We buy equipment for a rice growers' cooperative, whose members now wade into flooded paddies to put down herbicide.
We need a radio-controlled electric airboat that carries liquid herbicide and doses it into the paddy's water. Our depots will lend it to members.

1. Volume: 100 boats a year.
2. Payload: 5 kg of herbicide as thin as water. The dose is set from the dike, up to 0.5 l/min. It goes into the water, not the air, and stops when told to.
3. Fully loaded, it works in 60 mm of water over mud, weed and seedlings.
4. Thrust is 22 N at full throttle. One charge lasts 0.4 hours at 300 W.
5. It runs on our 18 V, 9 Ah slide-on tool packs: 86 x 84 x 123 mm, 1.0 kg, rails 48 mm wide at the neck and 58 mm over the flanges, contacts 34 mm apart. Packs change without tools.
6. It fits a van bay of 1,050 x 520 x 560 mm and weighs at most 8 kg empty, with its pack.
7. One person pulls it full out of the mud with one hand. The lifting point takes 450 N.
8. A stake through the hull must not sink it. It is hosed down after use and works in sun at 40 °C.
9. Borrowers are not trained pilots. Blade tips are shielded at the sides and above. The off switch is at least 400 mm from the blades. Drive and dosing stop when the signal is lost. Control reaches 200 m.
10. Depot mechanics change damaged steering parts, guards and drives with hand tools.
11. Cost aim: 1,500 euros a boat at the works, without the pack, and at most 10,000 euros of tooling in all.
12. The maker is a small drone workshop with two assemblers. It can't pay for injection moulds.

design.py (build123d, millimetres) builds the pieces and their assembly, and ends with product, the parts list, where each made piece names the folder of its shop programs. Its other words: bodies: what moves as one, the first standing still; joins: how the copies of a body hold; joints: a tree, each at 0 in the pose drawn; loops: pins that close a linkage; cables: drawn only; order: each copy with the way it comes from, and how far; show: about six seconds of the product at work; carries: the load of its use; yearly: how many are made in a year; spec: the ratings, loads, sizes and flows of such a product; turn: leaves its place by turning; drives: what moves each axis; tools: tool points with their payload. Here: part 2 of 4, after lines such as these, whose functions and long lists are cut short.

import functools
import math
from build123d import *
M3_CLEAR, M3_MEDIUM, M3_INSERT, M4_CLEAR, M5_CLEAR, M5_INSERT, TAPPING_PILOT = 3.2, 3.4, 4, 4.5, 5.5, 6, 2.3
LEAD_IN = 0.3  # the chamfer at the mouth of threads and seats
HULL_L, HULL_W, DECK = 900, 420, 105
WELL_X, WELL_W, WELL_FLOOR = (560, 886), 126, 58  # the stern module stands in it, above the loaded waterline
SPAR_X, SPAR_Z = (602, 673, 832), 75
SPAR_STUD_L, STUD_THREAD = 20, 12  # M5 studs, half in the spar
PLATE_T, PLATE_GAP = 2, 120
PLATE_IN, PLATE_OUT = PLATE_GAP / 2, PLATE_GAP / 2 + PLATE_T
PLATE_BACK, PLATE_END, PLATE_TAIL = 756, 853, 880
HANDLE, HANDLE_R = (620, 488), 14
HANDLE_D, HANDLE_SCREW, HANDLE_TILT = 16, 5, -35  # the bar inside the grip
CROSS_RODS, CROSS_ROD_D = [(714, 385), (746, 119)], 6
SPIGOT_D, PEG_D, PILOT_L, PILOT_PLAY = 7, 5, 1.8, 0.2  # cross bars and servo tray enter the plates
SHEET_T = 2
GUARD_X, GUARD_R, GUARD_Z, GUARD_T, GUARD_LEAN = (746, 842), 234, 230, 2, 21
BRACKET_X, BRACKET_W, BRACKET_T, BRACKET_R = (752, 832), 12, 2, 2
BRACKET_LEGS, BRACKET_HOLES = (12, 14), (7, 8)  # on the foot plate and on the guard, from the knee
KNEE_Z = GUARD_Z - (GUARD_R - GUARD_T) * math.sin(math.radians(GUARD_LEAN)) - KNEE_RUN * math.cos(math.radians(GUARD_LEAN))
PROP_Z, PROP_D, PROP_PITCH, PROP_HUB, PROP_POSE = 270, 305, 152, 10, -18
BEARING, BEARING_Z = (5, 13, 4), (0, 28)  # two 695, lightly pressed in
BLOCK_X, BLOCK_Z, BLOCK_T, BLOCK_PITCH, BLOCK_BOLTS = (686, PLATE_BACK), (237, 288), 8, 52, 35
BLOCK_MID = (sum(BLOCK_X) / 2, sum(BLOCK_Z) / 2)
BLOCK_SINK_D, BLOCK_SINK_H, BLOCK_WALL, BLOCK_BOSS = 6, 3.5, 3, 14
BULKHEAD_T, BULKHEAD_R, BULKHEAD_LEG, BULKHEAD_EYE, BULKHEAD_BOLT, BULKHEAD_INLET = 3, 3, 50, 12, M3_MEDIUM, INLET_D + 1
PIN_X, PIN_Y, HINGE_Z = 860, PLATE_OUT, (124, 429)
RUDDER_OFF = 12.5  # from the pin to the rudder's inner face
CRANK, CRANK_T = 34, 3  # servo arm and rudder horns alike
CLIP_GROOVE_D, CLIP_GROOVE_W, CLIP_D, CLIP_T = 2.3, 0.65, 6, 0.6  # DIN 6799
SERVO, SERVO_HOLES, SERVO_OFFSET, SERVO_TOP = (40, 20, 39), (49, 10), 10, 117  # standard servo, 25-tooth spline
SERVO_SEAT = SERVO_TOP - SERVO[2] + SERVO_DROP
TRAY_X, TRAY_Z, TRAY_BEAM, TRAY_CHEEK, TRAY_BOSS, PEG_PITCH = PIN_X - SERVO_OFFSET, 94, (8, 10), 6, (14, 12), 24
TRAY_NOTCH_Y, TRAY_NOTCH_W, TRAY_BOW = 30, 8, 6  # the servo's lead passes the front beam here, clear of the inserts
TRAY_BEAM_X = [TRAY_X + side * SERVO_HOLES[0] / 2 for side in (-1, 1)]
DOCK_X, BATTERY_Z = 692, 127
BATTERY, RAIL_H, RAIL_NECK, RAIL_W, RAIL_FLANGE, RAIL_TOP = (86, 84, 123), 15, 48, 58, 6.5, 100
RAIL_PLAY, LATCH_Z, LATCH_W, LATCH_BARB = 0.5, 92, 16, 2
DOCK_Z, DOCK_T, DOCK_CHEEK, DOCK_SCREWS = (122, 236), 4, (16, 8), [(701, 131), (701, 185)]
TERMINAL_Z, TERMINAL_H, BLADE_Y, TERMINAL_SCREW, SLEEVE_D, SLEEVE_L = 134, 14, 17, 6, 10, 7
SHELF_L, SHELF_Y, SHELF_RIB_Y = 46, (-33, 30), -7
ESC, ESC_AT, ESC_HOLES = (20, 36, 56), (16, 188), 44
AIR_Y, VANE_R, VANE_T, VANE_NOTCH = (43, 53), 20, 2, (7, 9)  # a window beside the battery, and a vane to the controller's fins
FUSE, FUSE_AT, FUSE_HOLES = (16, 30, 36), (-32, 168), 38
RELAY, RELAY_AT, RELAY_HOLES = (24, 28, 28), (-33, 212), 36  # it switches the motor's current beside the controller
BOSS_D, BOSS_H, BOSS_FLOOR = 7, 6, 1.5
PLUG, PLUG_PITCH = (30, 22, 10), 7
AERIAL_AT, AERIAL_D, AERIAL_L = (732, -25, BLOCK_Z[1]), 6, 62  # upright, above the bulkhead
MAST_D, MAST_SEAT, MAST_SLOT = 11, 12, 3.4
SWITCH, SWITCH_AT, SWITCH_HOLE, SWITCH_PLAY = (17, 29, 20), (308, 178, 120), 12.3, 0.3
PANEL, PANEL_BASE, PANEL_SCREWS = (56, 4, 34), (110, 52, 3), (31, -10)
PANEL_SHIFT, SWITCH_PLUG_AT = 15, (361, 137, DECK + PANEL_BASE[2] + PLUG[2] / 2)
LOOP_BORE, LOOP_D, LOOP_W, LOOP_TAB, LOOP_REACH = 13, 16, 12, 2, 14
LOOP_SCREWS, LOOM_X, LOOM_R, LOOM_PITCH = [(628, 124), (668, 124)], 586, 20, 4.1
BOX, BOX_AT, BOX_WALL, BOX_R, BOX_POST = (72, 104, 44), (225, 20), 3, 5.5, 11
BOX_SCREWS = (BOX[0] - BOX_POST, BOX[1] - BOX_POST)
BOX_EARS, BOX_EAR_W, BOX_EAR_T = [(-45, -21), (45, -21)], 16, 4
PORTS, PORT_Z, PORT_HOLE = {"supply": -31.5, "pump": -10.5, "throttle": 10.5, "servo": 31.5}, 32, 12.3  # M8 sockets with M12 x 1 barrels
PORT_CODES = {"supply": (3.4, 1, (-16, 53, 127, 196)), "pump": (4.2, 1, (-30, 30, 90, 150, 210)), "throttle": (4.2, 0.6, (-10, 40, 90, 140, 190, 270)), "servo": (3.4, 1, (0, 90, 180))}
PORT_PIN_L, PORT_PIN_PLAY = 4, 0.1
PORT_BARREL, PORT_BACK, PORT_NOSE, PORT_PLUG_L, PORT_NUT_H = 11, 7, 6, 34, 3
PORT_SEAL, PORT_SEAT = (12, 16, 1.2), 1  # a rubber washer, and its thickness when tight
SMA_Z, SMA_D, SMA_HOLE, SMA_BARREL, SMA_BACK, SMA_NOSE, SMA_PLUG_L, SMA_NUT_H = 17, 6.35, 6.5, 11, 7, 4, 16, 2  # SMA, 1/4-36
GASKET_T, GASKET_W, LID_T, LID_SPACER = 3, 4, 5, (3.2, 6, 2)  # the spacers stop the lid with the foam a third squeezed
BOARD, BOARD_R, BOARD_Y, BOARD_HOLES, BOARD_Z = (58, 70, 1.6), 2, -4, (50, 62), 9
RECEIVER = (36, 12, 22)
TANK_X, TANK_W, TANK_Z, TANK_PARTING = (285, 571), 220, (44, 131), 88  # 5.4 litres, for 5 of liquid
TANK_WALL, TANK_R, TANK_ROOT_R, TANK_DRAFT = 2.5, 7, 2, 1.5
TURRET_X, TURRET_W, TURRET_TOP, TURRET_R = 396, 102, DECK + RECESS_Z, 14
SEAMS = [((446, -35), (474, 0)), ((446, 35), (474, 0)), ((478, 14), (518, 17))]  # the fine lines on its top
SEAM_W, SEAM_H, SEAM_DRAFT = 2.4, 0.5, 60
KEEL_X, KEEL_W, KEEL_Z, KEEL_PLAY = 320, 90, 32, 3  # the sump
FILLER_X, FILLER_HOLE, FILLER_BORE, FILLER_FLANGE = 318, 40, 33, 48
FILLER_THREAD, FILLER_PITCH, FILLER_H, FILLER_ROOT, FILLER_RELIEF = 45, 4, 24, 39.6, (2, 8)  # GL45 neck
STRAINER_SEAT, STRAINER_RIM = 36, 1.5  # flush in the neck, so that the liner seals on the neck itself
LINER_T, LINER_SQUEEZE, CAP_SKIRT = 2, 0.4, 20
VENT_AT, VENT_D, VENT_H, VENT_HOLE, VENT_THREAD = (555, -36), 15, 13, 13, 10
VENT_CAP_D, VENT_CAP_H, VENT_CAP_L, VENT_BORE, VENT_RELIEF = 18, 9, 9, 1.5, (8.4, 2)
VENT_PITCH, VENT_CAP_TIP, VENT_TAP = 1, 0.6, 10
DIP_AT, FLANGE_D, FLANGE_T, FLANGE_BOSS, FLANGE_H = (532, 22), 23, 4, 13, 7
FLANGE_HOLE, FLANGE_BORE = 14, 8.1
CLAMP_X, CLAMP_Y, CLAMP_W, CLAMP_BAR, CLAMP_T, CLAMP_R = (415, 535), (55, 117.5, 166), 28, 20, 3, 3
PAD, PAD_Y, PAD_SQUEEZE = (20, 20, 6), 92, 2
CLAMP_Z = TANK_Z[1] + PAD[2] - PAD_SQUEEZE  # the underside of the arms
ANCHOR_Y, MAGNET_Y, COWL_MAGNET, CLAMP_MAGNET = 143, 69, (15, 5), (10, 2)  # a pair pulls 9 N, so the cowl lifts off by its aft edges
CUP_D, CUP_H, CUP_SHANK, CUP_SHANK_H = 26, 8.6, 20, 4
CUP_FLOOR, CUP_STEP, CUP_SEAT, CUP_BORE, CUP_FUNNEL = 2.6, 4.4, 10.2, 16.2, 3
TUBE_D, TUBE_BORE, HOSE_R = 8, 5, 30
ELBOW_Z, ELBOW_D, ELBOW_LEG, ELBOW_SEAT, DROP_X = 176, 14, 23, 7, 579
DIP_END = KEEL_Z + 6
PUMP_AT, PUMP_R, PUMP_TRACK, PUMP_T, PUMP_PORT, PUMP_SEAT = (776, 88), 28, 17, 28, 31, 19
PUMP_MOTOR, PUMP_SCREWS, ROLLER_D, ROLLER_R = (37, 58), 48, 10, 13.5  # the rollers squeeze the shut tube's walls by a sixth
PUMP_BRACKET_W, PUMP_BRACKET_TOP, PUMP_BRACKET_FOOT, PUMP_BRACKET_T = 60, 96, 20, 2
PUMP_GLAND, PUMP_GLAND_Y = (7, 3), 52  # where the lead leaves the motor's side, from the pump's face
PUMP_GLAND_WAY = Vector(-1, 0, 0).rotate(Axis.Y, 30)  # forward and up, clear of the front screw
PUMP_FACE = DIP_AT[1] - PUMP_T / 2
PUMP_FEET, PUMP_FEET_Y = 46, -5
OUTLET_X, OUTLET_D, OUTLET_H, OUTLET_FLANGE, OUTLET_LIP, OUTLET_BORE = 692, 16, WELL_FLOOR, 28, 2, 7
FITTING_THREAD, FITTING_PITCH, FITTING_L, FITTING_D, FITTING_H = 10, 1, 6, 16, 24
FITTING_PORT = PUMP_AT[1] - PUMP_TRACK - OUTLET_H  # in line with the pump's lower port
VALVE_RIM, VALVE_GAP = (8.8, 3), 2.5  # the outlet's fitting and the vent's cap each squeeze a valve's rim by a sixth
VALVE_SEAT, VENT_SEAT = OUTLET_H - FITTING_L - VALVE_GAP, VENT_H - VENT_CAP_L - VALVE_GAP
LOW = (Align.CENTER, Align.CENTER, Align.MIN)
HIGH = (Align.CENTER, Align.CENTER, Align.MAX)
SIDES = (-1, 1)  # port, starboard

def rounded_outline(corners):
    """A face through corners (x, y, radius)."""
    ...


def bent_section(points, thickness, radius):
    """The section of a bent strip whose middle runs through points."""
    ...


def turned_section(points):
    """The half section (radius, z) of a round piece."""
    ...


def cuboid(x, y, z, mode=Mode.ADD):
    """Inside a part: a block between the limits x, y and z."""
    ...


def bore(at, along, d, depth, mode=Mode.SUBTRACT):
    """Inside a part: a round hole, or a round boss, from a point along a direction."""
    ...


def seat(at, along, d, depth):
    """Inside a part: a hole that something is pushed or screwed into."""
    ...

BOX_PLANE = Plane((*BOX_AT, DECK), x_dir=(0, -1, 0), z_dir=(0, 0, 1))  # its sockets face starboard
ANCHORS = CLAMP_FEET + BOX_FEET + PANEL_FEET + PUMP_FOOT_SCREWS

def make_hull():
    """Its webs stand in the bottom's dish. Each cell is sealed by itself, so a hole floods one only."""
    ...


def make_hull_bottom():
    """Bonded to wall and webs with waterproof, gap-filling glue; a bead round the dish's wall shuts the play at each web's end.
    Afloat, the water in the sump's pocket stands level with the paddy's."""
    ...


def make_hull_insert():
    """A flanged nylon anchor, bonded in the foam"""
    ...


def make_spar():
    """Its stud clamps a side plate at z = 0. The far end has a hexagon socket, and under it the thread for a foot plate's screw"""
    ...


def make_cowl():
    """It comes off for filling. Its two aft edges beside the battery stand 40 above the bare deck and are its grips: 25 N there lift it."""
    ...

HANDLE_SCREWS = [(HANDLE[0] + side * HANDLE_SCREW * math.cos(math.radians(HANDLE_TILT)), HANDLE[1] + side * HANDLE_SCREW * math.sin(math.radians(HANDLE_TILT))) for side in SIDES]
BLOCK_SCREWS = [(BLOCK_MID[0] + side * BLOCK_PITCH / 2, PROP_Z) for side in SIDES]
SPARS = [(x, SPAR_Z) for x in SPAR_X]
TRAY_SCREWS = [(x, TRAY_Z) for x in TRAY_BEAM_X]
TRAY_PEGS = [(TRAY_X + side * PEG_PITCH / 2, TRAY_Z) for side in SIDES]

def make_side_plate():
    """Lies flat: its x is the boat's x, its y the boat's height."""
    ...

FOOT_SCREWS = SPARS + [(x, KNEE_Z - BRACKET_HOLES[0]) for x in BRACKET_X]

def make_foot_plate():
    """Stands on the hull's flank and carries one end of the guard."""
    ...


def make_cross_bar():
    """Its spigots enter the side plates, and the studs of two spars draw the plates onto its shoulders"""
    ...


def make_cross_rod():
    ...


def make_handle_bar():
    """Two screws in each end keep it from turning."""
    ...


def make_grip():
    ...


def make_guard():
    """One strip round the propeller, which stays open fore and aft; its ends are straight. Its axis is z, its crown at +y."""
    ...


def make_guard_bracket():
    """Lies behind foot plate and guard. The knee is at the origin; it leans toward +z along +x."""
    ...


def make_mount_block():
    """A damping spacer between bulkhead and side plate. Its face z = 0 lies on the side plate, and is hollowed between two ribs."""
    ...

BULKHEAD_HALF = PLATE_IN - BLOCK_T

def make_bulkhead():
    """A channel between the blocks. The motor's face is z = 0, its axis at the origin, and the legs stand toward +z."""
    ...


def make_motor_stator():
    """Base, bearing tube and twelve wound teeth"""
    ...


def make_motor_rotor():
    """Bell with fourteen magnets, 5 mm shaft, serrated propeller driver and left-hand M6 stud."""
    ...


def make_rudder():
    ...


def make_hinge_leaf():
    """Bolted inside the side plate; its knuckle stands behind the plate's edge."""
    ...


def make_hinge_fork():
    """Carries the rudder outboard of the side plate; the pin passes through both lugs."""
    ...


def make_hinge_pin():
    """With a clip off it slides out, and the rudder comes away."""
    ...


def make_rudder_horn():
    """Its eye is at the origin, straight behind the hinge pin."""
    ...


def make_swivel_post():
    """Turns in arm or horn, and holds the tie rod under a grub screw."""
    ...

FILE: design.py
def make_servo_tray():
    """Two beams under the servo's ears, between cheeks that take the aft spars' studs. The servo is lowered with its lead in the notch,
    and slid across onto its seats. Its middle is at x = 0"""
    low, high = TRAY_Z - TRAY_BEAM[1] / 2, TRAY_Z + TRAY_BEAM[1] / 2
    reach, spar, r = (SERVO_HOLES[0] + TRAY_BEAM[0]) / 2, SPAR_X[2] - TRAY_X, TRAY_BOSS[0] / 2
    cheek = rounded_outline([(-reach, high, 0), (-reach, low, 0), (spar - r, SPAR_Z, 0), (spar + r, SPAR_Z, 0), (0, low, 8), (reach, low, 0), (reach, high, 0)])
    with BuildPart() as tray:
        for end in SIDES:
            beam = (end * (reach - TRAY_BEAM[0]), end * reach)
            cuboid(beam, (-PLATE_IN, PLATE_IN), (low, high))
            cuboid(beam, (-SERVO[1] / 2, SERVO[1] / 2), (high, SERVO_SEAT))
        with BuildSketch(Plane((-reach, TRAY_NOTCH_Y, low))):
            RectangleRounded(2 * TRAY_BOW, TRAY_NOTCH_W + 2 * TRAY_BOW, TRAY_BOW / 2)
        extrude(amount=TRAY_BEAM[1])
        with BuildSketch(Plane((-reach, TRAY_NOTCH_Y, low))):
            RectangleRounded(2 * TRAY_BEAM[0], TRAY_NOTCH_W, 2, align=(Align.MIN, Align.CENTER))
        extrude(amount=TRAY_BEAM[1], mode=Mode.SUBTRACT)
        for side in SIDES:
            y, inward = side * PLATE_IN, (0, -side, 0)
            extrude(Plane.XZ.offset(-y) * cheek, TRAY_CHEEK, dir=inward)
            bore((spar, y, SPAR_Z), inward, *TRAY_BOSS, Mode.ADD)
            seat((spar, y, SPAR_Z), inward, M5_INSERT, TRAY_BOSS[1])
            for x, z in TRAY_PEGS:
                bore((x - TRAY_X, y, z), (0, side, 0), PEG_D, PILOT_L, Mode.ADD)
            for x, z in TRAY_SCREWS:
                seat((x - TRAY_X, y, z), inward, M3_INSERT, 9)
                seat((x - TRAY_X, side * SERVO_HOLES[1] / 2, SERVO_SEAT), (0, 0, -1), M3_INSERT, 8)
        chamfer([edge for edge in tray.edges().filter_by(GeomType.CIRCLE) if abs(edge.center().Y) > PLATE_IN + 1], 2 * LEAD_IN)
    return tray.part


ARM_Z = HINGE_Z[0] - CRANK_T / 2 - SERVO_TOP  # the arm's underside above the servo
SPLINE_D, SPLINE_TOP = 5.9, 5


def spline_section():
    """25 teeth on 5.9 mm."""
    with BuildSketch() as section:
        Polygon(*[Vector(SPLINE_D / 2 - 0.3 * (k % 2), 0).rotate(Axis.Z, k * 360 / 50) for k in range(50)], align=None)
    return section.sketch


def make_servo_output():
    """Last gear, shaft and spline"""
    spline = spline_section()
    with BuildPart() as output:
        bore((0, 0, -7.1), (0, 0, 1), 14, 3, Mode.ADD)
        bore((0, 0, -4.1), (0, 0, 1), 6, 4.6, Mode.ADD)
        extrude(spline, SPLINE_TOP)
        bore((0, 0, SPLINE_TOP), (0, 0, -1), 3, 6.5)
    return output.part


def make_servo_arm():
    spline = spline_section()
    with BuildPart() as arm:
        with BuildSketch(Plane.XY.offset(ARM_Z)):
            Circle(6)
            with Locations((CRANK, 0)):
                Circle(4)
            Polygon((0, -6), (CRANK, -4), (CRANK, 4), (0, 6), align=None)
        extrude(amount=CRANK_T)
        bore((0, 0, 1), (0, 0, 1), 11, ARM_Z, Mode.ADD)
        extrude(spline, SPLINE_TOP, mode=Mode.SUBTRACT)
        Hole(M3_CLEAR / 2)
        with Locations((CRANK, 0)):
            Hole(3 / 2)
    return arm.part


# Battery and power. These pieces have the dock's front face at x = 0

def make_battery():
    """Stands on end, rails aft, with its latch button on top."""
    depth, width, height = BATTERY
    foot, neck = TERMINAL_Z + TERMINAL_H / 2 + 1 - BATTERY_Z, RAIL_NECK / 2
    side_view = rounded_outline([(-depth, 0, 8), (-RAIL_H, 0, 2), (-RAIL_H, height, 2), (11 - depth, height, 8), (-depth, height - 12, 8)])
    bevel = Plane(Location((5.5 - depth, 0, height - 6), (0, -47.5, 0)))
    with BuildPart() as battery:
        extrude(Plane.XZ * side_view, width / 2, both=True)
        chamfer(battery.faces().filter_by(Plane.XZ).edges(), 1.5)
        with BuildSketch(Plane.YZ):
            with Locations((0, height / 2)):
                RectangleRounded(width, height, 12)
        extrude(amount=-depth, mode=Mode.INTERSECT)
        with BuildSketch(bevel):
            with GridLocations(1, 7, 1, 5):
                SlotOverall(7, 2.5)
        extrude(amount=1.5, both=True, mode=Mode.SUBTRACT)
        with BuildSketch(bevel):
            with GridLocations(1, 50, 1, 2):
                SlotOverall(11, 6)
        extrude(amount=4, both=True, mode=Mode.SUBTRACT)
        with BuildSketch(Plane.YZ.offset(-depth)):
            with Locations((0, 55)):
                RectangleRounded(52, 76, 3)
        extrude(amount=0.4, mode=Mode.SUBTRACT)
        with BuildSketch(Plane.YZ.offset(-depth)):
            with Locations((0, 99)):
                SlotOverall(7, 4, rotation=90)
        extrude(amount=1.5, mode=Mode.SUBTRACT)
        for side in SIDES:
            with BuildSketch(Plane.XZ.offset(side * width / 2)):
                with Locations((-53, 60)):
                    RectangleRounded(46, 92, 9)
            extrude(amount=0.5, both=True, mode=Mode.SUBTRACT)
            cuboid((-30.5, -29.5), (side * (width / 2 - 0.5), side * width), (0, height), Mode.SUBTRACT)
        cuboid((-RAIL_H, -RAIL_PLAY), (-neck, neck), (foot, RAIL_TOP))
        cuboid((-RAIL_FLANGE, -RAIL_PLAY), (-RAIL_W / 2, RAIL_W / 2), (foot, RAIL_TOP))
        cuboid((-RAIL_H, -RAIL_PLAY), (-35, 35), (RAIL_TOP, height - 7))
        for side in SIDES:
            cuboid((-10, 0), (side * BLADE_Y - 0.5, side * BLADE_Y + 0.5), (foot, foot + 17), Mode.SUBTRACT)
        cuboid((-10, 0), (-LATCH_W / 2 - 1, LATCH_W / 2 + 1), (60, height), Mode.SUBTRACT)
        with BuildSketch(Plane.XZ):
            barb = [(-RAIL_PLAY, LATCH_Z - 7), (LATCH_BARB, LATCH_Z - 1), (LATCH_BARB, LATCH_Z), (-RAIL_PLAY, LATCH_Z)]
            Polygon((-2.5, 60), (-RAIL_PLAY, 60), *barb, (-RAIL_PLAY, height - 2), (-2.5, height - 2), align=None)
        extrude(amount=LATCH_W / 2, both=True)
    return battery.part


ESC_LOW, ESC_HIGH = ESC_AT[1] - ESC[2] / 2, ESC_AT[1] + ESC[2] / 2
ESC_SCREWS = [(ESC_AT[0] + side * ESC_HOLES / 2, ESC_AT[1]) for side in SIDES]
FUSE_SCREWS = [(FUSE_AT[0] + side * FUSE_HOLES / 2, FUSE_AT[1]) for side in SIDES]
RELAY_SCREWS = [(RELAY_AT[0] + side * RELAY_HOLES / 2, RELAY_AT[1]) for side in SIDES]
CASE_SCREWS = ESC_SCREWS + FUSE_SCREWS + RELAY_SCREWS


def make_dock():
    """Cross member with the battery's rails in front, the power parts behind and the aerial's mast on top"""
    rail_top, lip, cheek = BATTERY_Z + RAIL_TOP, RAIL_FLANGE + RAIL_PLAY, PLATE_IN - DOCK_CHEEK[1] + 4
    mast_x, mast_y, mast_top = AERIAL_AT[0] - DOCK_X, AERIAL_AT[1], AERIAL_AT[2] + MAST_SEAT
    vane_x, vane_y = DOCK_CHEEK[0] - VANE_T, cheek - VANE_R
    with BuildPart() as dock:
        cuboid((0, DOCK_T), (-PLATE_IN, PLATE_IN), DOCK_Z)
        cuboid((0, SHELF_L), SHELF_Y, (DOCK_Z[1] - DOCK_T, DOCK_Z[1]))
        with BuildSketch(Plane.XZ.offset(-SHELF_RIB_Y)):
            Polygon((0, DOCK_Z[1] - SHELF_L), (SHELF_L, DOCK_Z[1]), (0, DOCK_Z[1]), align=None)
        extrude(amount=DOCK_T / 2, both=True)
        bore((mast_x, mast_y, DOCK_Z[1]), (0, 0, 1), MAST_D, mast_top - DOCK_Z[1], Mode.ADD)
        seat((mast_x, mast_y, mast_top), (0, 0, -1), AERIAL_D + 0.2, MAST_SEAT)
        cuboid((mast_x - MAST_SLOT / 2, SHELF_L), (mast_y - MAST_SLOT / 2, mast_y + MAST_SLOT / 2), (DOCK_Z[1] - DOCK_T, mast_top), Mode.SUBTRACT)
        cuboid((0, DOCK_T), AIR_Y, (ESC_LOW, ESC_HIGH), Mode.SUBTRACT)
        with BuildSketch(Plane((vane_x, vane_y, ESC_LOW))):
            Circle(VANE_R + VANE_T)
            Circle(VANE_R, mode=Mode.SUBTRACT)
            Rectangle(2 * VANE_R, 2 * VANE_R, align=(Align.MIN, Align.MIN), mode=Mode.INTERSECT)
        extrude(amount=ESC[2])
        cuboid((vane_x, SHELF_L), (vane_y, vane_y + VANE_NOTCH[0]), [ESC_AT[1] + side * VANE_NOTCH[1] / 2 for side in SIDES], Mode.SUBTRACT)
        for side in SIDES:
            cuboid((0, DOCK_CHEEK[0]), (side * cheek, side * PLATE_IN), DOCK_Z)
            for x, z in DOCK_SCREWS:
                bore((x - DOCK_X, side * PLATE_IN, z), (0, -side, 0), 11, DOCK_CHEEK[1] - 2, Mode.ADD)
                seat((x - DOCK_X, side * PLATE_IN, z), (0, -side, 0), M3_INSERT, DOCK_CHEEK[1])
            rail = Solid.make_box(RAIL_H - 1.5, 11, rail_top - DOCK_Z[0], Plane((1.5 - RAIL_H, side * (RAIL_NECK / 2 + RAIL_PLAY + 5.5) - 5.5, DOCK_Z[0])))
            add(rail.chamfer(1, None, [rail.faces().sort_by(Axis.Z)[-1].edges().sort_by(Axis.Y)[0 if side > 0 else -1]]))
            seat((0, side * BLADE_Y, TERMINAL_Z), (1, 0, 0), SLEEVE_D + 0.4, DOCK_T)
            bore((0, side * TERMINAL_SCREW, TERMINAL_Z), (1, 0, 0), M3_CLEAR, DOCK_T)
        cuboid((-lip, 0), (-RAIL_W / 2 - RAIL_PLAY, RAIL_W / 2 + RAIL_PLAY), (DOCK_Z[0], rail_top), Mode.SUBTRACT)
        cuboid((0, LATCH_BARB + 0.7), (-LATCH_W / 2 - 1, LATCH_W / 2 + 1), (BATTERY_Z + LATCH_Z - 8, BATTERY_Z + LATCH_Z + 0.5), Mode.SUBTRACT)
        for y, z in CASE_SCREWS:
            bore((DOCK_T, y, z), (1, 0, 0), BOSS_D, BOSS_H, Mode.ADD)
            bore((BOSS_FLOOR, y, z), (1, 0, 0), TAPPING_PILOT, DOCK_T + BOSS_H)
    return dock.part


def make_terminal():
    """Two plated blades in a block, with its leads moulded into two sleeves behind"""
    with BuildPart() as terminal:
        cuboid((-11, 0), (-23, 23), (-TERMINAL_H / 2, TERMINAL_H / 2))
        for side in SIDES:
            cuboid((-9, -1.5), (side * BLADE_Y - 0.5, side * BLADE_Y + 0.5), (0, TERMINAL_H / 2 + 16))
            bore((0, side * BLADE_Y, 0), (1, 0, 0), SLEEVE_D, SLEEVE_L, Mode.ADD)
            bore((0, side * TERMINAL_SCREW, 0), (-1, 0, 0), 3, 8)
    return terminal.part


def eared_case(size, holes):
    """A case that stands on x = 0, with a screw ear to each side."""
    with BuildPart() as case:
        cuboid((0, size[0]), (-size[1] / 2, size[1] / 2), (-size[2] / 2, size[2] / 2))
        fillet(case.edges().filter_by(Axis.X), 2)
        with BuildSketch(Plane.YZ):
            SlotCenterToCenter(holes, 7)
            with GridLocations(holes, 1, 2, 1):
                Circle(M3_CLEAR / 2, mode=Mode.SUBTRACT)
        extrude(amount=2)
    return case.part


def make_speed_controller():
    """Potted, with its fins along the air from the dock's vane"""
    case = eared_case(ESC, ESC_HOLES)
    with BuildPart() as controller:
        add(case)
        with Locations(Plane.YZ.offset(ESC[0])), GridLocations(1, 4, 1, 13):
            Box(ESC[1], 2.4, 12, mode=Mode.SUBTRACT)
    return controller.part


def make_fuse_holder():
    """Two fuses on one input. Its cap comes off toward +x"""
    case = eared_case(FUSE, FUSE_HOLES)
    with BuildPart() as holder:
        add(case)
        cuboid((FUSE[0], FUSE[0] + 8), (-12, 12), (-15, 15))
    return holder.part


def make_relay():
    """Potted, with its leads"""
    return eared_case(RELAY, RELAY_HOLES)


def make_switch_bracket():
    """A panel in the cowl's notch, on a base for its plug. Its two ribs keep the switch from turning.
    The origin lies on the deck, under the switch's seat"""
    axis, rib, base = SWITCH_AT[2] - DECK, SWITCH[1] / 2 + SWITCH_PLAY, PANEL_BASE[2]
    with BuildPart() as bracket:
        with BuildSketch():
            with Locations((PANEL_SHIFT, 0)):
                RectangleRounded(*PANEL_BASE[:2], 5, align=(Align.CENTER, Align.MAX))
            with Locations([(side * PANEL_SCREWS[0], PANEL_SCREWS[1]) for side in SIDES]):
                Circle(M4_CLEAR / 2, mode=Mode.SUBTRACT)
        extrude(amount=base)
        cuboid((-PANEL[0] / 2, PANEL[0] / 2), (0, PANEL[1]), (0, PANEL[2]))
        fillet(bracket.edges().filter_by(Axis.Y).group_by(Axis.Z)[-1], 5)
        fillet(bracket.faces().sort_by(Axis.Y)[-1].edges().filter_by(lambda edge: edge.center().Z > 0), 2)
        seat((0, 0, axis), (0, 1, 0), SWITCH_HOLE, PANEL[1])
        for side in SIDES:
            with BuildSketch(Plane.YZ.offset(side * rib)):
                Polygon((-SWITCH[2], base), (0, base), (0, PANEL[2] - base), align=None)
            extrude(amount=side * base)
    return bracket.part


def make_main_switch():
    """Toggle switch with an M12 bush, and its leads potted into its back; z = 0 lies on the panel"""
    with BuildPart() as switch:
        Box(*SWITCH, align=HIGH)
        Cylinder(6, 11, align=LOW)
        Cylinder(2.5, 25, align=LOW)
    return switch.part


def make_switch_boot():
    """Sealing boot with the switch's nut in its foot"""
    section = turned_section([(6, 0), (7.5, 0), (7.5, 8), (4.5, 13), (4, 23), (0, 23), (0, 21.5), (2.8, 21.5), (2.8, 11), (6, 7.5)])
    with BuildPart() as boot:
        revolve(section)
        with BuildSketch():
            RegularPolygon(8, 6, major_radius=False)
            Circle(6, mode=Mode.SUBTRACT)
        extrude(amount=4)
    return boot.part


def make_power_plug():
    """A mated, keyed and sealed three-pole pair"""
    with BuildPart() as plug:
        Box(*PLUG)
        chamfer(plug.edges().filter_by(Axis.X).group_by(Axis.Z)[0], 2.5)
    return plug.part


def make_cable_clip():
    """A rubber-lined P-clip. Its screw hole is at the origin, its loop toward +x"""
    with BuildPart() as clip:
        with BuildSketch(Plane.XZ):
            with Locations((-LOOP_W / 2, 0)):
                Rectangle(LOOP_REACH + LOOP_W / 2, LOOP_TAB, align=(Align.MIN, Align.MIN))
            with Locations((LOOP_REACH, LOOP_D / 2)):
                Circle(LOOP_D / 2)
                Circle(LOOP_BORE / 2, mode=Mode.SUBTRACT)
        extrude(amount=LOOP_W / 2, both=True)
        Hole(M4_CLEAR / 2)
    return clip.part


# Radio box, about its own middle

BOX_CORNERS = [(i * BOX_SCREWS[0] / 2, j * BOX_SCREWS[1] / 2) for i in SIDES for j in SIDES]


def make_radio_box():
    length, width, height = BOX
    with BuildPart() as box:
        with BuildSketch():
            RectangleRounded(length, width, BOX_R)
        extrude(amount=height)
        with BuildSketch():
            with Locations([(x - math.copysign(BOX_EAR_W / 2, x), y) for x, y in BOX_EARS]):
                SlotCenterToCenter(BOX_EAR_W, BOX_EAR_W)
            with Locations(BOX_EARS):
                Circle(M4_CLEAR / 2, mode=Mode.SUBTRACT)
        extrude(amount=BOX_EAR_T)
        with BuildSketch(Plane.XY.offset(BOX_WALL)):
            Rectangle(length - 2 * BOX_WALL, width - 2 * BOX_WALL)
            with GridLocations(*BOX_SCREWS, 2, 2):
                RectangleRounded(BOX_POST, BOX_POST, 4, mode=Mode.SUBTRACT)
            with GridLocations(length - BOX_POST / 2, width - BOX_POST / 2, 2, 2):
                Rectangle(BOX_POST * 1.5, BOX_POST / 2 + 2, mode=Mode.SUBTRACT)
                Rectangle(BOX_POST / 2 + 2, BOX_POST * 1.5, mode=Mode.SUBTRACT)
        extrude(amount=height, mode=Mode.SUBTRACT)
        for y in PORTS.values():
            seat((BOX_WALL - length / 2, y, PORT_Z), (-1, 0, 0), PORT_HOLE, BOX_WALL)
        seat((BOX_WALL - length / 2, 0, SMA_Z), (-1, 0, 0), SMA_HOLE, BOX_WALL)
        with Locations((0, BOARD_Y, BOX_WALL)), GridLocations(*BOARD_HOLES, 2, 2):
            Cylinder(BOSS_D / 2, BOARD_Z - BOX_WALL, align=LOW)
        with Locations((0, BOARD_Y, BOARD_Z)), GridLocations(*BOARD_HOLES, 2, 2):
            Hole(TAPPING_PILOT / 2, BOARD_Z - BOSS_FLOOR)
        for x, y in BOX_CORNERS:
            seat((x, y, height), (0, 0, -1), M3_INSERT, 8)
    return box.part


def make_box_gasket():
    with BuildPart() as gasket:
        with BuildSketch():
            RectangleRounded(*BOX[:2], BOX_R)
            RectangleRounded(BOX[0] - 2 * GASKET_W, BOX[1] - 2 * GASKET_W, 3, mode=Mode.SUBTRACT)
            with GridLocations(*BOX_SCREWS, 2, 2):
                Circle(BOX_R)
                Circle(LID_SPACER[1] / 2, mode=Mode.SUBTRACT)
        extrude(amount=GASKET_T)
    return gasket.part


def make_box_lid():
    with BuildPart() as lid:
        with BuildSketch():
            RectangleRounded(*BOX[:2], BOX_R)
            with GridLocations(*BOX_SCREWS, 2, 2):
                Circle(M3_CLEAR / 2, mode=Mode.SUBTRACT)
        extrude(amount=LID_T)
    return lid.part


def make_control_board():
    with BuildPart() as board:
        with BuildSketch():
            RectangleRounded(*BOARD[:2], BOARD_R)
            with GridLocations(*BOARD_HOLES, 2, 2):
                Circle(M3_CLEAR / 2, mode=Mode.SUBTRACT)
        extrude(amount=BOARD[2])
    return board.part


def make_receiver():
    with BuildPart() as receiver:
        Box(*RECEIVER, align=LOW)
        cuboid((-16, 2), (-4.5, 4.5), (RECEIVER[2] - 6, RECEIVER[2]), Mode.SUBTRACT)
    return receiver.part


def contacts(port, z, way, pins):
    """Inside a part: a port's pins, or the holes for them, from the height z toward +z or -z."""
    circle, d, angles = PORT_CODES[port]
    for angle in angles:
        at = Vector(circle / 2, 0, z).rotate(Axis.Z, angle)
        bore(at, (0, 0, way), d + PORT_PIN_PLAY * (not pins), PORT_PIN_L, Mode.ADD if pins else Mode.SUBTRACT)


def make_panel_socket(port):
    """M8, fitted from inside; its flange bears on z = 0. The live side has the holes, so only the supply's socket has pins."""
    with BuildPart() as socket:
        with BuildSketch():
            RegularPolygon(7.5, 6, major_radius=False)
        extrude(amount=-PORT_NUT_H)
        Cylinder(4.5, PORT_BACK, align=HIGH)
        Cylinder(6, PORT_BARREL, align=LOW)
        seat((0, 0, PORT_BARREL), (0, 0, -1), 8, PORT_NOSE + 1)
        contacts(port, PORT_BARREL - PORT_NOSE - 1, 1 if port == "supply" else -1, port == "supply")
    return socket.part


def make_lead_plug(port):
    """M8, drawn into its socket up to z = 0 by its coupling screw, which is drawn as one with it"""
    with BuildPart() as plug:
        revolve(turned_section([(0, -PORT_NOSE), (3.6, -PORT_NOSE), (4, 0.4 - PORT_NOSE), (4, 0), (5, 0), (5, 7), (6, 8), (6, PORT_PLUG_L - 8), (3.5, PORT_PLUG_L), (0, PORT_PLUG_L)]))
        contacts(port, -PORT_NOSE, 1 if port == "supply" else -1, port != "supply")
    return plug.part


def make_aerial_socket():
    """SMA, fitted from inside; its flange bears on z = 0."""
    with BuildPart() as socket:
        with BuildSketch():
            RegularPolygon(4.75, 6, major_radius=False)
        extrude(amount=-SMA_NUT_H)
        Cylinder(2, SMA_BACK, align=HIGH)
        Cylinder(SMA_D / 2, SMA_BARREL, align=LOW)
    return socket.part


def make_aerial_plug():
    """SMA, screwed onto its socket up to z = 0."""
    with BuildPart() as plug:
        with BuildSketch(Plane.XY.offset(-SMA_NOSE)):
            RegularPolygon(4, 6, major_radius=False)
        extrude(amount=2 * SMA_NOSE)
        Cylinder(2.5, SMA_PLUG_L, align=LOW)
        bore((0, 0, 0), (0, 0, -1), SMA_D, SMA_NOSE)
    return plug.part


def make_aerial():
    """A sleeve dipole; its lead enters at z = 0."""
    with BuildPart() as aerial:
        Cylinder(AERIAL_D / 2, AERIAL_L, align=LOW)
        fillet(aerial.edges().sort_by(Axis.Z)[-1], 2)
    return aerial.part


# Tank and dosing

def sharp_edges(solid):
    """The edges at which two faces meet at more than 10 degrees."""
    def kink(edge):
        normals = [face.normal_at(edge @ 0.5) for face in solid.faces() if edge in face.edges()]
        return normals[0].get_angle(normals[-1])
    return [edge for edge in solid.edges() if kink(edge) > 10]

@functools.cache
def tank_body(inset=0):
    """The tank's outer shape as a solid, with its raised top and its sump; inset by its wall, the room inside."""
    with BuildPart() as body:
        with BuildSketch(Plane.XY.offset(TANK_PARTING)) as plan:
            with Locations((sum(TANK_X) / 2, 0)):
                RectangleRounded(TANK_X[1] - TANK_X[0] - 2 * inset, TANK_W - 2 * inset, TURRET_R - inset)
        extrude(plan.sketch, TURRET_TOP - inset - TANK_PARTING, taper=TANK_DRAFT)
        extrude(plan.sketch, TANK_PARTING - KEEL_Z - inset, dir=(0, 0, -1), taper=TANK_DRAFT)
        for z, way, front, width in ((TANK_Z[1] - inset, 1, TURRET_X, TURRET_W), (TANK_Z[0] + inset, -1, KEEL_X, KEEL_W)):
            with BuildSketch(Plane.XY.offset(z)) as step:
                Rectangle(2 * HULL_L, HULL_W)
                with Locations((front + inset, 0)):
                    RectangleRounded(300, width - 2 * inset, TURRET_R - inset, align=(Align.MIN, Align.CENTER), mode=Mode.SUBTRACT)
            extrude(step.sketch, 20, dir=(0, 0, way), mode=Mode.SUBTRACT)
        fillet([edge for edge in body.edges() if edge.is_interior], TANK_ROOT_R + inset)
        fillet(sharp_edges(body.part), TANK_R - inset)
        if not inset:
            for start, end in SEAMS:
                with BuildSketch(Plane.XY.offset(TURRET_TOP)) as seam:
                    SlotCenterPoint((Vector(start) + end) / 2, end, SEAM_W)
                extrude(seam.sketch, -SEAM_H, taper=SEAM_DRAFT, mode=Mode.SUBTRACT)
    return body.part


def make_tank():
    outside, inside = tank_body(), tank_body(TANK_WALL)
    with BuildPart() as tank:
        add(outside)
        add(inside, mode=Mode.SUBTRACT)
        bore((FILLER_X, 0, TANK_Z[1]), (0, 0, -1), FILLER_HOLE, TANK_WALL + 1)
        bore((*VENT_AT, TURRET_TOP), (0, 0, -1), VENT_HOLE, TANK_WALL + 1)
        bore((*DIP_AT, TURRET_TOP), (0, 0, -1), FLANGE_HOLE, TANK_WALL + 1)
    return tank.part


def make_filler_neck():
    """Spin-welded to the tank under the cowl's nose"""
    r, spigot, top = FILLER_THREAD / 2, FILLER_HOLE / 2 - 0.1, FILLER_H
    section = turned_section([
        (FILLER_BORE / 2, -TANK_WALL), (spigot - 0.5, -TANK_WALL), (spigot, 0.5 - TANK_WALL), (spigot, 0), (FILLER_FLANGE / 2, 0), (FILLER_FLANGE / 2, FILLER_RELIEF[0]),
        (FILLER_ROOT / 2, FILLER_RELIEF[0]), (FILLER_ROOT / 2, FILLER_RELIEF[1]), (r, FILLER_RELIEF[1]), (r, top - 2.5), (r - 2.5, top), (FILLER_BORE / 2, top),
    ])
    with BuildPart() as neck:
        revolve(section)
        bore((0, 0, top), (0, 0, -1), STRAINER_SEAT, STRAINER_RIM)
    return neck.part


def make_strainer():
    """A mesh basket that hangs in the filler neck"""
    r, rim = FILLER_BORE / 2 - 0.5, STRAINER_SEAT / 2 - 0.3
    with BuildPart() as strainer:
        revolve(turned_section([(r - 1, STRAINER_RIM), (rim, STRAINER_RIM), (rim, 0), (r, 0), (r - 2, -55), (0, -55), (0, -54), (r - 3, -54)]))
        with Locations((0, 0, -40)), PolarLocations(r - 2, 12):
            Box(5, 2, 24, mode=Mode.SUBTRACT)
    return strainer.part


def make_cap_liner():
    with BuildPart() as liner:
        Cylinder(FILLER_THREAD / 2 - 0.1, LINER_T, align=LOW)
    return liner.part


def make_filler_cap():
    """GL45 screw cap; z = 0 bears on the liner"""
    with BuildPart() as cap:
        revolve(turned_section([(0, 0), (FILLER_THREAD / 2, 0), (FILLER_THREAD / 2, -CAP_SKIRT), (26, -CAP_SKIRT), (26, 1.5), (25, 2.5), (0, 2.5)]))
        with PolarLocations(26.5, 18):
            Cylinder(1.5, 2 * CAP_SKIRT, mode=Mode.SUBTRACT)
    return cap.part


def make_vent_neck():
    """A duckbill valve on its shoulder lets air in and nothing out, so the tank's raised top stays full of air however far it is filled."""
    r, spigot = VENT_D / 2, VENT_HOLE / 2 - 0.1
    with BuildPart() as neck:
        revolve(turned_section([(0, -TANK_WALL), (spigot - 0.3, -TANK_WALL), (spigot, 0.3 - TANK_WALL), (spigot, 0), (r, 0), (r, VENT_H), (0, VENT_H)]))
        Hole(OUTLET_BORE / 2)
        bore((0, 0, VENT_SEAT), (0, 0, 1), VENT_THREAD - VENT_PITCH, VENT_H)
        seat((0, 0, VENT_H), (0, 0, -1), VENT_THREAD, VENT_TAP)
    return neck.part


def make_vent_cap():
    """Its tip seals on the valve's rim; a fine bore leads air to the valve as the tank empties."""
    r, thread, root, relief = VENT_CAP_D / 2, VENT_THREAD / 2, VENT_RELIEF[0] / 2, -VENT_RELIEF[1]
    section = turned_section([
        (0, VENT_CAP_H), (r - 1, VENT_CAP_H), (r, VENT_CAP_H - 1), (r, 0), (root, 0), (root, relief),
        (thread, relief), (thread, VENT_CAP_TIP - VENT_CAP_L), (thread - VENT_CAP_TIP, -VENT_CAP_L), (0, -VENT_CAP_L),
    ])
    with BuildPart() as cap:
        revolve(section)
        Hole(VENT_BORE / 2)
    return cap.part


def make_dip_flange():
    r, spigot = FLANGE_D / 2, FLANGE_HOLE / 2 - 0.1
    section = turned_section([
        (0, -TANK_WALL), (spigot - 0.3, -TANK_WALL), (spigot, 0.3 - TANK_WALL), (spigot, 0), (r, 0), (r, FLANGE_T - 1),
        (r - 1, FLANGE_T), (FLANGE_BOSS / 2, FLANGE_T), (FLANGE_BOSS / 2, FLANGE_H), (0, FLANGE_H),
    ])
    with BuildPart() as flange:
        revolve(section)
        seat((0, 0, FLANGE_H), (0, 0, -1), FLANGE_BORE, FLANGE_H + TANK_WALL)
    return flange.part


CLAMP_SPAN = CLAMP_X[1] - CLAMP_X[0]


def clamp_gap():
    """The room between a clamp's arms, seen from above."""
    with BuildSketch() as gap:
        with Locations((ANCHOR_Y - CLAMP_Y[2] + CLAMP_BAR, 0)):
            RectangleRounded(2 * ANCHOR_Y, CLAMP_SPAN - CLAMP_W, 5, align=(Align.MIN, Align.CENTER))
    return gap.sketch


def make_tank_clamp():
    """Two arms press pads on the tank and carry the cowl's cups. The origin lies between its two screws, the toes toward +x"""
    toe, riser, heel = (ANCHOR_Y - y for y in CLAMP_Y)
    low, high, gap = CLAMP_T / 2, CLAMP_Z - DECK + CLAMP_T / 2, clamp_gap()
    section = bent_section([(heel, low), (riser, low), (riser, high), (toe, high)], CLAMP_T, CLAMP_R)
    with BuildPart() as clamp:
        extrude(Plane.XZ * section, (CLAMP_SPAN + CLAMP_W) / 2, both=True)
        extrude(gap, high + CLAMP_T, dir=(0, 0, 1), mode=Mode.SUBTRACT)
        with GridLocations(1, CLAMP_SPAN, 1, 2):
            Hole(M4_CLEAR / 2)
            with Locations((ANCHOR_Y - MAGNET_Y, 0)):
                Hole((CUP_SHANK + PILOT_PLAY) / 2)
    return clamp.part


def make_clamp_pad():
    """Drawn at its free thickness; z = 0 lies on the tank"""
    with BuildPart() as pad:
        Box(*PAD, align=LOW)
    return pad.part


def make_magnet_cup():
    """Holds a small magnet in the clamp. The cowl's magnet slides down its funnel, and then the cowl can't shift"""
    r, shank, throat = CUP_D / 2, CUP_SHANK / 2, CUP_BORE / 2
    section = turned_section([
        (0, 0), (shank - LEAD_IN, 0), (shank, LEAD_IN), (shank, CUP_SHANK_H), (r, CUP_SHANK_H), (r, CUP_H), (throat + CUP_FUNNEL, CUP_H),
        (throat, CUP_H - CUP_FUNNEL), (throat, CUP_STEP), (CUP_SEAT / 2, CUP_STEP), (CUP_SEAT / 2, CUP_FLOOR), (0, CUP_FLOOR),
    ])
    with BuildPart() as cup:
        revolve(section)
    return cup.part


def tube_along(points, radius=HOSE_R):
    """8 x 5 tube through points in the plane y = 0, given as (x, z)."""
    with BuildPart() as tube:
        with BuildLine(Plane.XZ) as path:
            FilletPolyline(points, radius=radius) if len(points) > 2 else Line(*points)
        with BuildSketch(Plane(path.wire() @ 0, z_dir=path.wire() % 0)):
            Circle(TUBE_D / 2)
            Circle(TUBE_BORE / 2, mode=Mode.SUBTRACT)
        sweep(path=path.wire())
    return tube.part


def make_dip_tube():
    return tube_along([(0, 0), (0, ELBOW_Z - ELBOW_SEAT - DIP_END)])


def make_link_tube():
    return tube_along([(0, 0), (0, DROP_X - DIP_AT[0] - 2 * ELBOW_SEAT)])


def make_suction_hose():
    """About the pump's axis."""
    drop = DROP_X - PUMP_AT[0]
    return tube_along([(drop, ELBOW_Z - ELBOW_SEAT - PUMP_AT[1]), (drop, PUMP_TRACK), (-PUMP_SEAT, PUMP_TRACK)])


def make_delivery_hose():
    """Straight, about the pump's axis"""
    return tube_along([(-PUMP_SEAT, -PUMP_TRACK), (OUTLET_X + ELBOW_SEAT - PUMP_AT[0], -PUMP_TRACK)])


def make_elbow():
    """Push-in union elbow for 8 mm tube, with legs along +x and -z and a mounting eye between them."""
    with BuildPart() as elbow:
        Sphere(ELBOW_D / 2 - 0.5, rotation=(0, 45, 90))
        for way in ((1, 0, 0), (0, 0, -1)):
            for start, end, d in ((0, 8, ELBOW_D - 1.4), (8, 19, ELBOW_D), (19, 21.5, ELBOW_D - 3), (21.5, ELBOW_LEG, ELBOW_D - 0.5)):
                bore(Vector(way) * start, way, d, end - start, Mode.ADD)
        bore((10, -3, -10), (0, 1, 0), 8, 6, Mode.ADD)
        bore((10.5, -3, -10.5), (0, 1, 0), M3_CLEAR, 6)
        for way, d in (((1, 0, 0), TUBE_BORE + 1), ((0, 0, -1), TUBE_BORE + 0.5)):
            bore(Vector(way) * -3.5, way, d, ELBOW_LEG)
            bore(Vector(way) * ELBOW_SEAT, way, TUBE_D, ELBOW_LEG)
    return elbow.part


def make_pump():
    """Peristaltic head with two push-in ports forward, and its sealed gear motor to port"""
    half, track = PUMP_T / 2, PUMP_TRACK + TUBE_D / 2
    with BuildPart() as pump:
        bore((0, -half, 0), (0, 1, 0), 2 * PUMP_R, PUMP_T, Mode.ADD)
        fillet(pump.edges().sort_by(Axis.Y)[-1], 3)
        bore((0, -half, 0), (0, -1, 0), *PUMP_MOTOR, Mode.ADD)
        bore((0, -half - PUMP_GLAND_Y, 0), PUMP_GLAND_WAY, PUMP_GLAND[0], PUMP_MOTOR[0] / 2 + PUMP_GLAND[1], Mode.ADD)
        bore((0, -7, 0), (0, 1, 0), 2 * track, 14)
        bore((0, -7, 0), (0, -1, 0), 6.1, 14)
        for side in SIDES:
            bore((-PUMP_PORT, 0, side * PUMP_TRACK), (1, 0, 0), 13, PUMP_PORT - 17, Mode.ADD)
            bore((-PUMP_PORT, 0, side * PUMP_TRACK), (1, 0, 0), TUBE_D, PUMP_PORT)
            bore((side * PUMP_SCREWS / 2, -half, 0), (0, 1, 0), 3, 6.5)
    return pump.part


def make_pump_tube():
    """The soft tube that the rollers pinch"""
    with BuildPart() as tube:
        with BuildLine(Plane.XZ) as path:
            Line((-PUMP_SEAT, PUMP_TRACK), (0, PUMP_TRACK))
            ThreePointArc((0, PUMP_TRACK), (PUMP_TRACK, 0), (0, -PUMP_TRACK))
            Line((0, -PUMP_TRACK), (-PUMP_SEAT, -PUMP_TRACK))
        with BuildSketch(Plane((-PUMP_SEAT, 0, PUMP_TRACK), z_dir=(1, 0, 0))):
            Circle(TUBE_D / 2 - 0.02)
            Circle(TUBE_BORE / 2, mode=Mode.SUBTRACT)
        sweep(path=path.wire())
    return tube.part


def make_pump_rotor():
    """Three rollers between two cheeks, on the gear motor's shaft"""
    with BuildPart() as rotor:
        bore((0, -20, 0), (0, 1, 0), 6, 26, Mode.ADD)
        for y in (-6.9, 5):
            bore((0, y, 0), (0, 1, 0), 2 * ROLLER_R + 6, 1.9, Mode.ADD)
        with Locations(Plane.XZ), PolarLocations(ROLLER_R, 3):
            Cylinder(ROLLER_D / 2, 10)
    return rotor.part


def pump_cradle():
    """The opening for the pump's motor, about its axis. It is open toward +x, so the motor is laid in, and its lead passes no hole."""
    with BuildSketch() as cradle:
        Circle((PUMP_MOTOR[0] + 1) / 2)
        Rectangle(PUMP_MOTOR[0], PUMP_MOTOR[0] + 1, align=(Align.MIN, Align.CENTER))
    return cradle.sketch


def make_pump_bracket():
    """The pump's face lies on y = 0, the foot on z = 0"""
    axis, t, cradle = PUMP_AT[1] - WELL_FLOOR, PUMP_BRACKET_T, pump_cradle()
    section = bent_section([(-PUMP_BRACKET_FOOT, t / 2), (-t / 2, t / 2), (-t / 2, PUMP_BRACKET_TOP - WELL_FLOOR)], t, t)
    with BuildPart() as bracket:
        extrude(Plane.YZ * section, PUMP_BRACKET_W / 2, both=True)
        extrude(Plane((0, 0, axis), x_dir=(0, 0, 1), z_dir=(0, -1, 0)) * cradle, t, dir=(0, -1, 0), mode=Mode.SUBTRACT)
        for side in SIDES:
            bore((side * PUMP_SCREWS / 2, 0, axis), (0, -1, 0), M3_CLEAR, t)
            bore((side * PUMP_FEET / 2, PUMP_FEET_Y - PUMP_FACE, 0), (0, 0, 1), M4_CLEAR, t)
    return bracket.part


def make_outlet():
    """Through-hull fitting, flush with the bottom. The valve lies on a shoulder under the hose's fitting"""
    r, flange = OUTLET_D / 2 - 0.1, OUTLET_FLANGE / 2 - 0.1
    with BuildPart() as outlet:
        revolve(turned_section([(0, 0), (flange, 0), (flange, OUTLET_LIP), (r, OUTLET_LIP), (r, OUTLET_H - 0.5), (r - 0.5, OUTLET_H), (0, OUTLET_H)]))
        Hole(OUTLET_BORE / 2)
        bore((0, 0, VALVE_SEAT), (0, 0, 1), FITTING_THREAD - FITTING_PITCH, OUTLET_H)
        seat((0, 0, OUTLET_H), (0, 0, -1), FITTING_THREAD, FITTING_L + 0.5)
    return outlet.part


def make_outlet_fitting():
    """A banjo elbow: a hollow screw with its shoulder at z = 0, and a push-in port that swivels on it"""
    r, thread = FITTING_D / 2, FITTING_THREAD / 2
    section = turned_section([(0, -FITTING_L), (thread - 0.5, -FITTING_L), (thread, 0.5 - FITTING_L), (thread, 0), (r, 0), (r, FITTING_H - 1), (r - 1, FITTING_H), (0, FITTING_H)])
    with BuildPart() as fitting:
        revolve(section)
        bore((0, 0, FITTING_PORT), (1, 0, 0), ELBOW_D, ELBOW_LEG, Mode.ADD)
        with BuildSketch(Plane.XY.offset(FITTING_H)):
            RegularPolygon(2.5, 6, major_radius=False)
        extrude(amount=-4, mode=Mode.SUBTRACT)
        bore((0, 0, FITTING_PORT + 3), (0, 0, -1), TUBE_BORE + 0.5, FITTING_H)
        bore((0, 0, FITTING_PORT), (1, 0, 0), TUBE_BORE, ELBOW_LEG)
        bore((ELBOW_SEAT, 0, FITTING_PORT), (1, 0, 0), TUBE_D, ELBOW_LEG)
    return fitting.part


def make_check_valve():
    """Duckbill; its rim lies on z = 0 and it opens downward"""
    with BuildPart() as valve:
        Cylinder(VALVE_RIM[0] / 2, VALVE_RIM[1], align=LOW)
        Cylinder(3.2, 3, align=HIGH)
        with BuildSketch(Plane.XZ):
            Polygon((-2.2, -3), (-1.1, -10), (1.1, -10), (2.2, -3), align=None)
        extrude(amount=2.3, both=True)
        bore((0, 0, -2), (0, 0, 1), 4.5, 5)
        cuboid((-0.5, 0.5), (-1.7, 1.7), (-10, -2), Mode.SUBTRACT)
    return valve.part


# Standard parts

def make_button_screw(d, length):
    """ISO 7380"""
    head, height, key = 1.9 * d, 0.55 * d, {3: 2, 4: 2.5}[d]
    with BuildPart() as screw:
        with BuildSketch(Plane.XZ):
            with BuildLine():
                Polyline((0.2 * head, height), (0, height), (0, -length), (0.38 * d, -length), (d / 2, 0.12 * d - length), (d / 2, 0), (head / 2, 0), (head / 2, 0.15 * height))
                RadiusArc((head / 2, 0.15 * height), (0.2 * head, height), -0.6 * head)
            make_face()
        revolve()
        with BuildSketch(Plane.XY.offset(height)):
            RegularPolygon(key / 2, 6, major_radius=False)
        extrude(amount=-0.65 * height, mode=Mode.SUBTRACT)
    return screw.part


def make_cap_screw(length):
    """ISO 4762, M3"""
    with BuildPart() as screw:
        revolve(turned_section([(0, 3), (2.5, 3), (2.75, 2.7), (2.75, 0), (1.5, 0), (1.5, 0.36 - length), (1.15, -length), (0, -length)]))
        with BuildSketch(Plane.XY.offset(3)):
            RegularPolygon(1.25, 6, major_radius=False)
        extrude(amount=-1.6, mode=Mode.SUBTRACT)
    return screw.part


def make_tapping_screw(length):
    """Pan head, 2.9 mm"""
    with BuildPart() as screw:
        revolve(turned_section([(0, 2.4), (1.8, 2.4), (2.75, 1.4), (2.75, 0), (1.45, 0), (1.45, 2.3 - length), (0.3, -length), (0, -length)]))
        with Locations((0, 0, 2.4)):
            Box(3, 0.6, 2.4, mode=Mode.SUBTRACT)
            Box(0.6, 3, 2.4, mode=Mode.SUBTRACT)
    return screw.part


def make_grub_screw():
    """ISO 4026, M3 x 4"""
    with BuildPart() as screw:
        revolve(turned_section([(0, 0), (1.5, 0), (1.5, -3.64), (1.15, -4), (0, -4)]))
        with BuildSketch():
            RegularPolygon(0.75, 6, major_radius=False)
        extrude(amount=-1.56, mode=Mode.SUBTRACT)
    return screw.part


def make_locknut(d):
    """ISO 10511"""
    flats, height, collar = {3: (5.5, 2.4, 1.6), 4: (7, 3.2, 1.8)}[d]
    with BuildPart() as nut:
        with BuildSketch():
            RegularPolygon(flats / 2, 6, major_radius=False)
        extrude(amount=height)
        with Locations((0, 0, height)):
            Cone(0.47 * flats, 0.4 * flats, collar, align=LOW)
        Hole(d / 2)
    return nut.part


def make_stud():
    """M5 threaded rod"""
    with BuildPart() as stud:
        Cylinder(5 / 2, SPAR_STUD_L, align=HIGH)
        chamfer(stud.edges().sort_by(Axis.Z)[0], 0.6)
    return stud.part


def make_ring(inside, outside, height, align=LOW):
    """Washers, inserts, bearing rings and disc magnets."""
    with BuildPart() as ring:
        Cylinder(outside / 2, height, align=align)
        if inside:
            Hole(inside / 2)
    return ring.part


def make_clip(groove, outside, thickness):
    """DIN 6799, open toward +x"""
    with BuildPart() as clip:
        with BuildSketch():
            Circle(outside / 2)
            Circle(groove / 2, mode=Mode.SUBTRACT)
            Polygon((0, -0.4 * groove), (outside / 2, -0.55 * groove), (outside / 2, 0.55 * groove), (0, 0.4 * groove), align=None, mode=Mode.SUBTRACT)
        extrude(amount=thickness)
    return clip.part


def make_thin_nut(d, flats, height):
    """The nut of a panel socket."""
    with BuildPart() as nut:
        with BuildSketch():
            RegularPolygon(flats / 2, 6, major_radius=False)
            Circle(d / 2, mode=Mode.SUBTRACT)
        extrude(amount=height)
    return nut.part


# Places

X, Y, Z = Vector(1, 0, 0), Vector(0, 1, 0), Vector(0, 0, 1)


def facing(at, normal, x_dir=None):
    """Puts a piece's origin at a point, with its +z along the normal."""
    return Plane(at, x_dir=x_dir, z_dir=normal).location


def on_flanks(points, y, inward=False):
    """Places at (x, z) on the two faces y from the middle, port first."""
    return [facing((x, side * y, z), Y * (-side if inward else side)) for side in SIDES for x, z in points]


def screwed(points, y):
    """The same for screws, some of which have a washer under their heads."""
    return [place * Pos(Z=0.5 * (point in FRAME_WASHERS + FOOT_WASHERS)) for place, point in zip(on_flanks(points, y), 2 * points)]


def upright(y, thickness):
    """A port and a starboard plate, with their inner faces y from the middle."""
    return [Location((0, -y, 0), (90, 0, 0)), Location((0, y + thickness, 0), (90, 0, 0))]


def at_hinges(heights, aft=0):
    return [Location((PIN_X + aft, side * PIN_Y, z), (0 if side > 0 else 180, 0, 0)) for side in SIDES for z in heights]


def on_wall(y, z, out):
    """A place on the radio box's socket wall, so far out from its inner face."""
    return BOX_PLANE.location * facing((BOX_WALL - BOX[0] / 2 - out, y, z), -X, Z)


FRAME_SCREWS = HANDLE_SCREWS + CROSS_RODS + DOCK_SCREWS + TRAY_SCREWS
FRAME_WASHERS, FOOT_WASHERS = [DOCK_SCREWS[0], CROSS_RODS[1]], SPARS[:1]
BULKHEAD_BOLTS = [(BLOCK_MID[0], BLOCK_MID[1] + side * BLOCK_BOLTS / 2) for side in SIDES]
RUDDER_IN = PIN_Y + RUDDER_OFF
POSTS = [(PIN_X + CRANK, y, HINGE_Z[0] + CRANK_T / 2) for y in (-PIN_Y, 0, PIN_Y)]
MAGNETS = [(x, side * MAGNET_Y) for side in SIDES for x in CLAMP_X]
CUP_Z = CLAMP_Z + CLAMP_T - CUP_SHANK_H
SERVO_SCREWS = [(x, side * SERVO_HOLES[1] / 2) for x in TRAY_BEAM_X for side in SIDES]
GUARD_OUT = {side: Vector(0, side * math.cos(math.radians(GUARD_LEAN)), -math.sin(math.radians(GUARD_LEAN))) for side in SIDES}
GUARD_BOLTS = [(Vector(x, side * HULL_W / 2, KNEE_Z) + GUARD_OUT[side].cross(X) * -side * BRACKET_HOLES[1], GUARD_OUT[side]) for side in SIDES for x in BRACKET_X]
LOOPS = [facing((x, PLATE_IN, z), -Y, -Z) for x, z in LOOP_SCREWS] + [facing((x, ANCHOR_Y, DECK + CLAMP_T), Z, -Y) for x in CLAMP_X]
DOCK_BACK = DOCK_X + DOCK_T + BOSS_H
CAP_Z = TANK_Z[1] + FILLER_H

if __name__ == "__main__":
    motor = facing((PLATE_BACK, 0, PROP_Z), X, Y)
    pump = Location((PUMP_AT[0], DIP_AT[1], PUMP_AT[1]))
    servo = Location((PIN_X, 0, SERVO_TOP))
    handle = facing((HANDLE[0], 0, HANDLE[1]), -Y, X) * Rot(Z=HANDLE_TILT)
    box = BOX_PLANE.location
    m3x8, m3x10, m3x12, m3x14, m3x16 = (make_button_screw(3, length) for length in (8, 10, 12, 14, 16))
    m4x12, m4x14, m4_locknut, stud, m5_insert = make_button_screw(4, 12), make_button_screw(4, 14), make_locknut(4), make_stud(), make_ring(5, M5_INSERT, 10, HIGH)
    cap_screw, long_tapping, grub, locknut = make_cap_screw(12), make_tapping_screw(9.5), make_grub_screw(), make_locknut(3)
    short_tapping, washer, insert = make_tapping_screw(8), make_ring(3.2, 7, 0.5), make_ring(3, M3_INSERT, 6, HIGH)
    outer_ring, inner_ring, clip, pin = make_ring(8.1, *BEARING[1:]), make_ring(BEARING[0], 7.6, BEARING[2]), make_clip(CLIP_GROOVE_D, CLIP_D, CLIP_T), make_hinge_pin()
    socket_nut, socket_seal = make_thin_nut(12, 15, PORT_NUT_H), make_ring(*PORT_SEAL)
    power_plug, cable_clip, spacer = make_power_plug(), make_cable_clip(), make_ring(*LID_SPACER)
    cup, pad, cowl_magnet, clamp_magnet = make_magnet_cup(), make_clamp_pad(), make_ring(0, *COWL_MAGNET), make_ring(0, *CLAMP_MAGNET)
    side_plate, foot_plate, rudder, bracket, block = make_side_plate(), make_foot_plate(), make_rudder(), make_guard_bracket(), make_mount_block()
    anchor, spar, cross_rod, cross_bar, clamp = make_hull_insert(), make_spar(), make_cross_rod(), make_cross_bar(), make_tank_clamp()
    leaf, fork, horn, post, elbow, check_valve = make_hinge_leaf(), make_hinge_fork(), make_rudder_horn(), make_swivel_post(), make_elbow(), make_check_valve()

    assembly = Compound(children=[
        Location() * make_hull(),  # Hull-1
        Location() * make_hull_bottom(),  # Hull bottom-1
        *[Location(at) * anchor for at in ANCHORS],  # Hull insert
        *[place * spar for place in on_flanks(SPARS, PLATE_OUT)],  # Spar
        *[place * stud for place in on_flanks(SPARS, PLATE_OUT + SPAR_STUD_L / 2)],  # Spar stud
        Location((0, 0, DECK)) * make_cowl(),  # Cowl-1
        *[Location((x, y, CUP_Z + CUP_FLOOR + CLAMP_MAGNET[1])) * cowl_magnet for x, y in MAGNETS],  # Cowl magnet
        *[place * side_plate for place in upright(PLATE_IN, PLATE_T)],  # Side plate
        *[facing((x, 0, z), Y) * cross_bar for x, z in SPARS[:2]],  # Cross bar
        *[facing((x, 0, z), Y) * cross_rod for x, z in CROSS_RODS],  # Cross rod
        handle * make_handle_bar(),  # Handle bar-1
        handle * make_grip(),  # Grip-1
        *[place * m3x10 for place in screwed(FRAME_SCREWS, PLATE_OUT)],  # Frame screw
        *[place * washer for place in on_flanks(FRAME_WASHERS, PLATE_OUT)],  # Frame washer
        *[place * foot_plate for place in upright(HULL_W / 2, SHEET_T)],  # Foot plate
        *[place * m3x16 for place in screwed(SPARS, HULL_W / 2 + SHEET_T)],  # Foot screw
        *[place * washer for place in on_flanks(FOOT_WASHERS, HULL_W / 2 + SHEET_T)],  # Foot washer
        facing((GUARD_X[0], 0, GUARD_Z), X, Y) * make_guard(),  # Guard-1
        *[facing((x, side * HULL_W / 2, KNEE_Z), Y * side, Z) * bracket for side in SIDES for x in BRACKET_X],  # Guard bracket
        *[place * m3x10 for place in on_flanks(FOOT_SCREWS[3:], HULL_W / 2 + SHEET_T)],  # Bracket screw
        *[place * locknut for place in on_flanks(FOOT_SCREWS[3:], HULL_W / 2 - BRACKET_T, inward=True)],  # Bracket nut
        *[facing(at + out * GUARD_T, out) * m3x10 for at, out in GUARD_BOLTS],  # Guard screw
        *[facing(at - out * BRACKET_T, -out) * locknut for at, out in GUARD_BOLTS],  # Guard nut
        *[facing((BLOCK_MID[0], side * PLATE_IN, BLOCK_MID[1]), Y * side, X * -side) * block for side in SIDES],  # Mount block
        *[place * insert for place in on_flanks(BLOCK_SCREWS, PLATE_IN)],  # Block insert
        *[place * m3x8 for place in on_flanks(BLOCK_SCREWS, PLATE_OUT)],  # Block screw
        facing((PLATE_BACK, 0, PROP_Z), -X, -Y) * make_bulkhead(),  # Bulkhead-1
        *[place * cap_screw for place in on_flanks(BULKHEAD_BOLTS, PLATE_IN - BLOCK_SINK_H)],  # Bulkhead screw
        *[place * locknut for place in on_flanks(BULKHEAD_BOLTS, BULKHEAD_HALF - BULKHEAD_T, inward=True)],  # Bulkhead nut
        motor * make_motor_stator(),  # Motor stator-1
        motor * make_motor_rotor(),  # Motor rotor-1
        *[motor * Pos(Z=z) * outer_ring for z in BEARING_Z],  # Bearing outer ring
        *[motor * Pos(Z=z) * inner_ring for z in BEARING_Z],  # Bearing inner ring
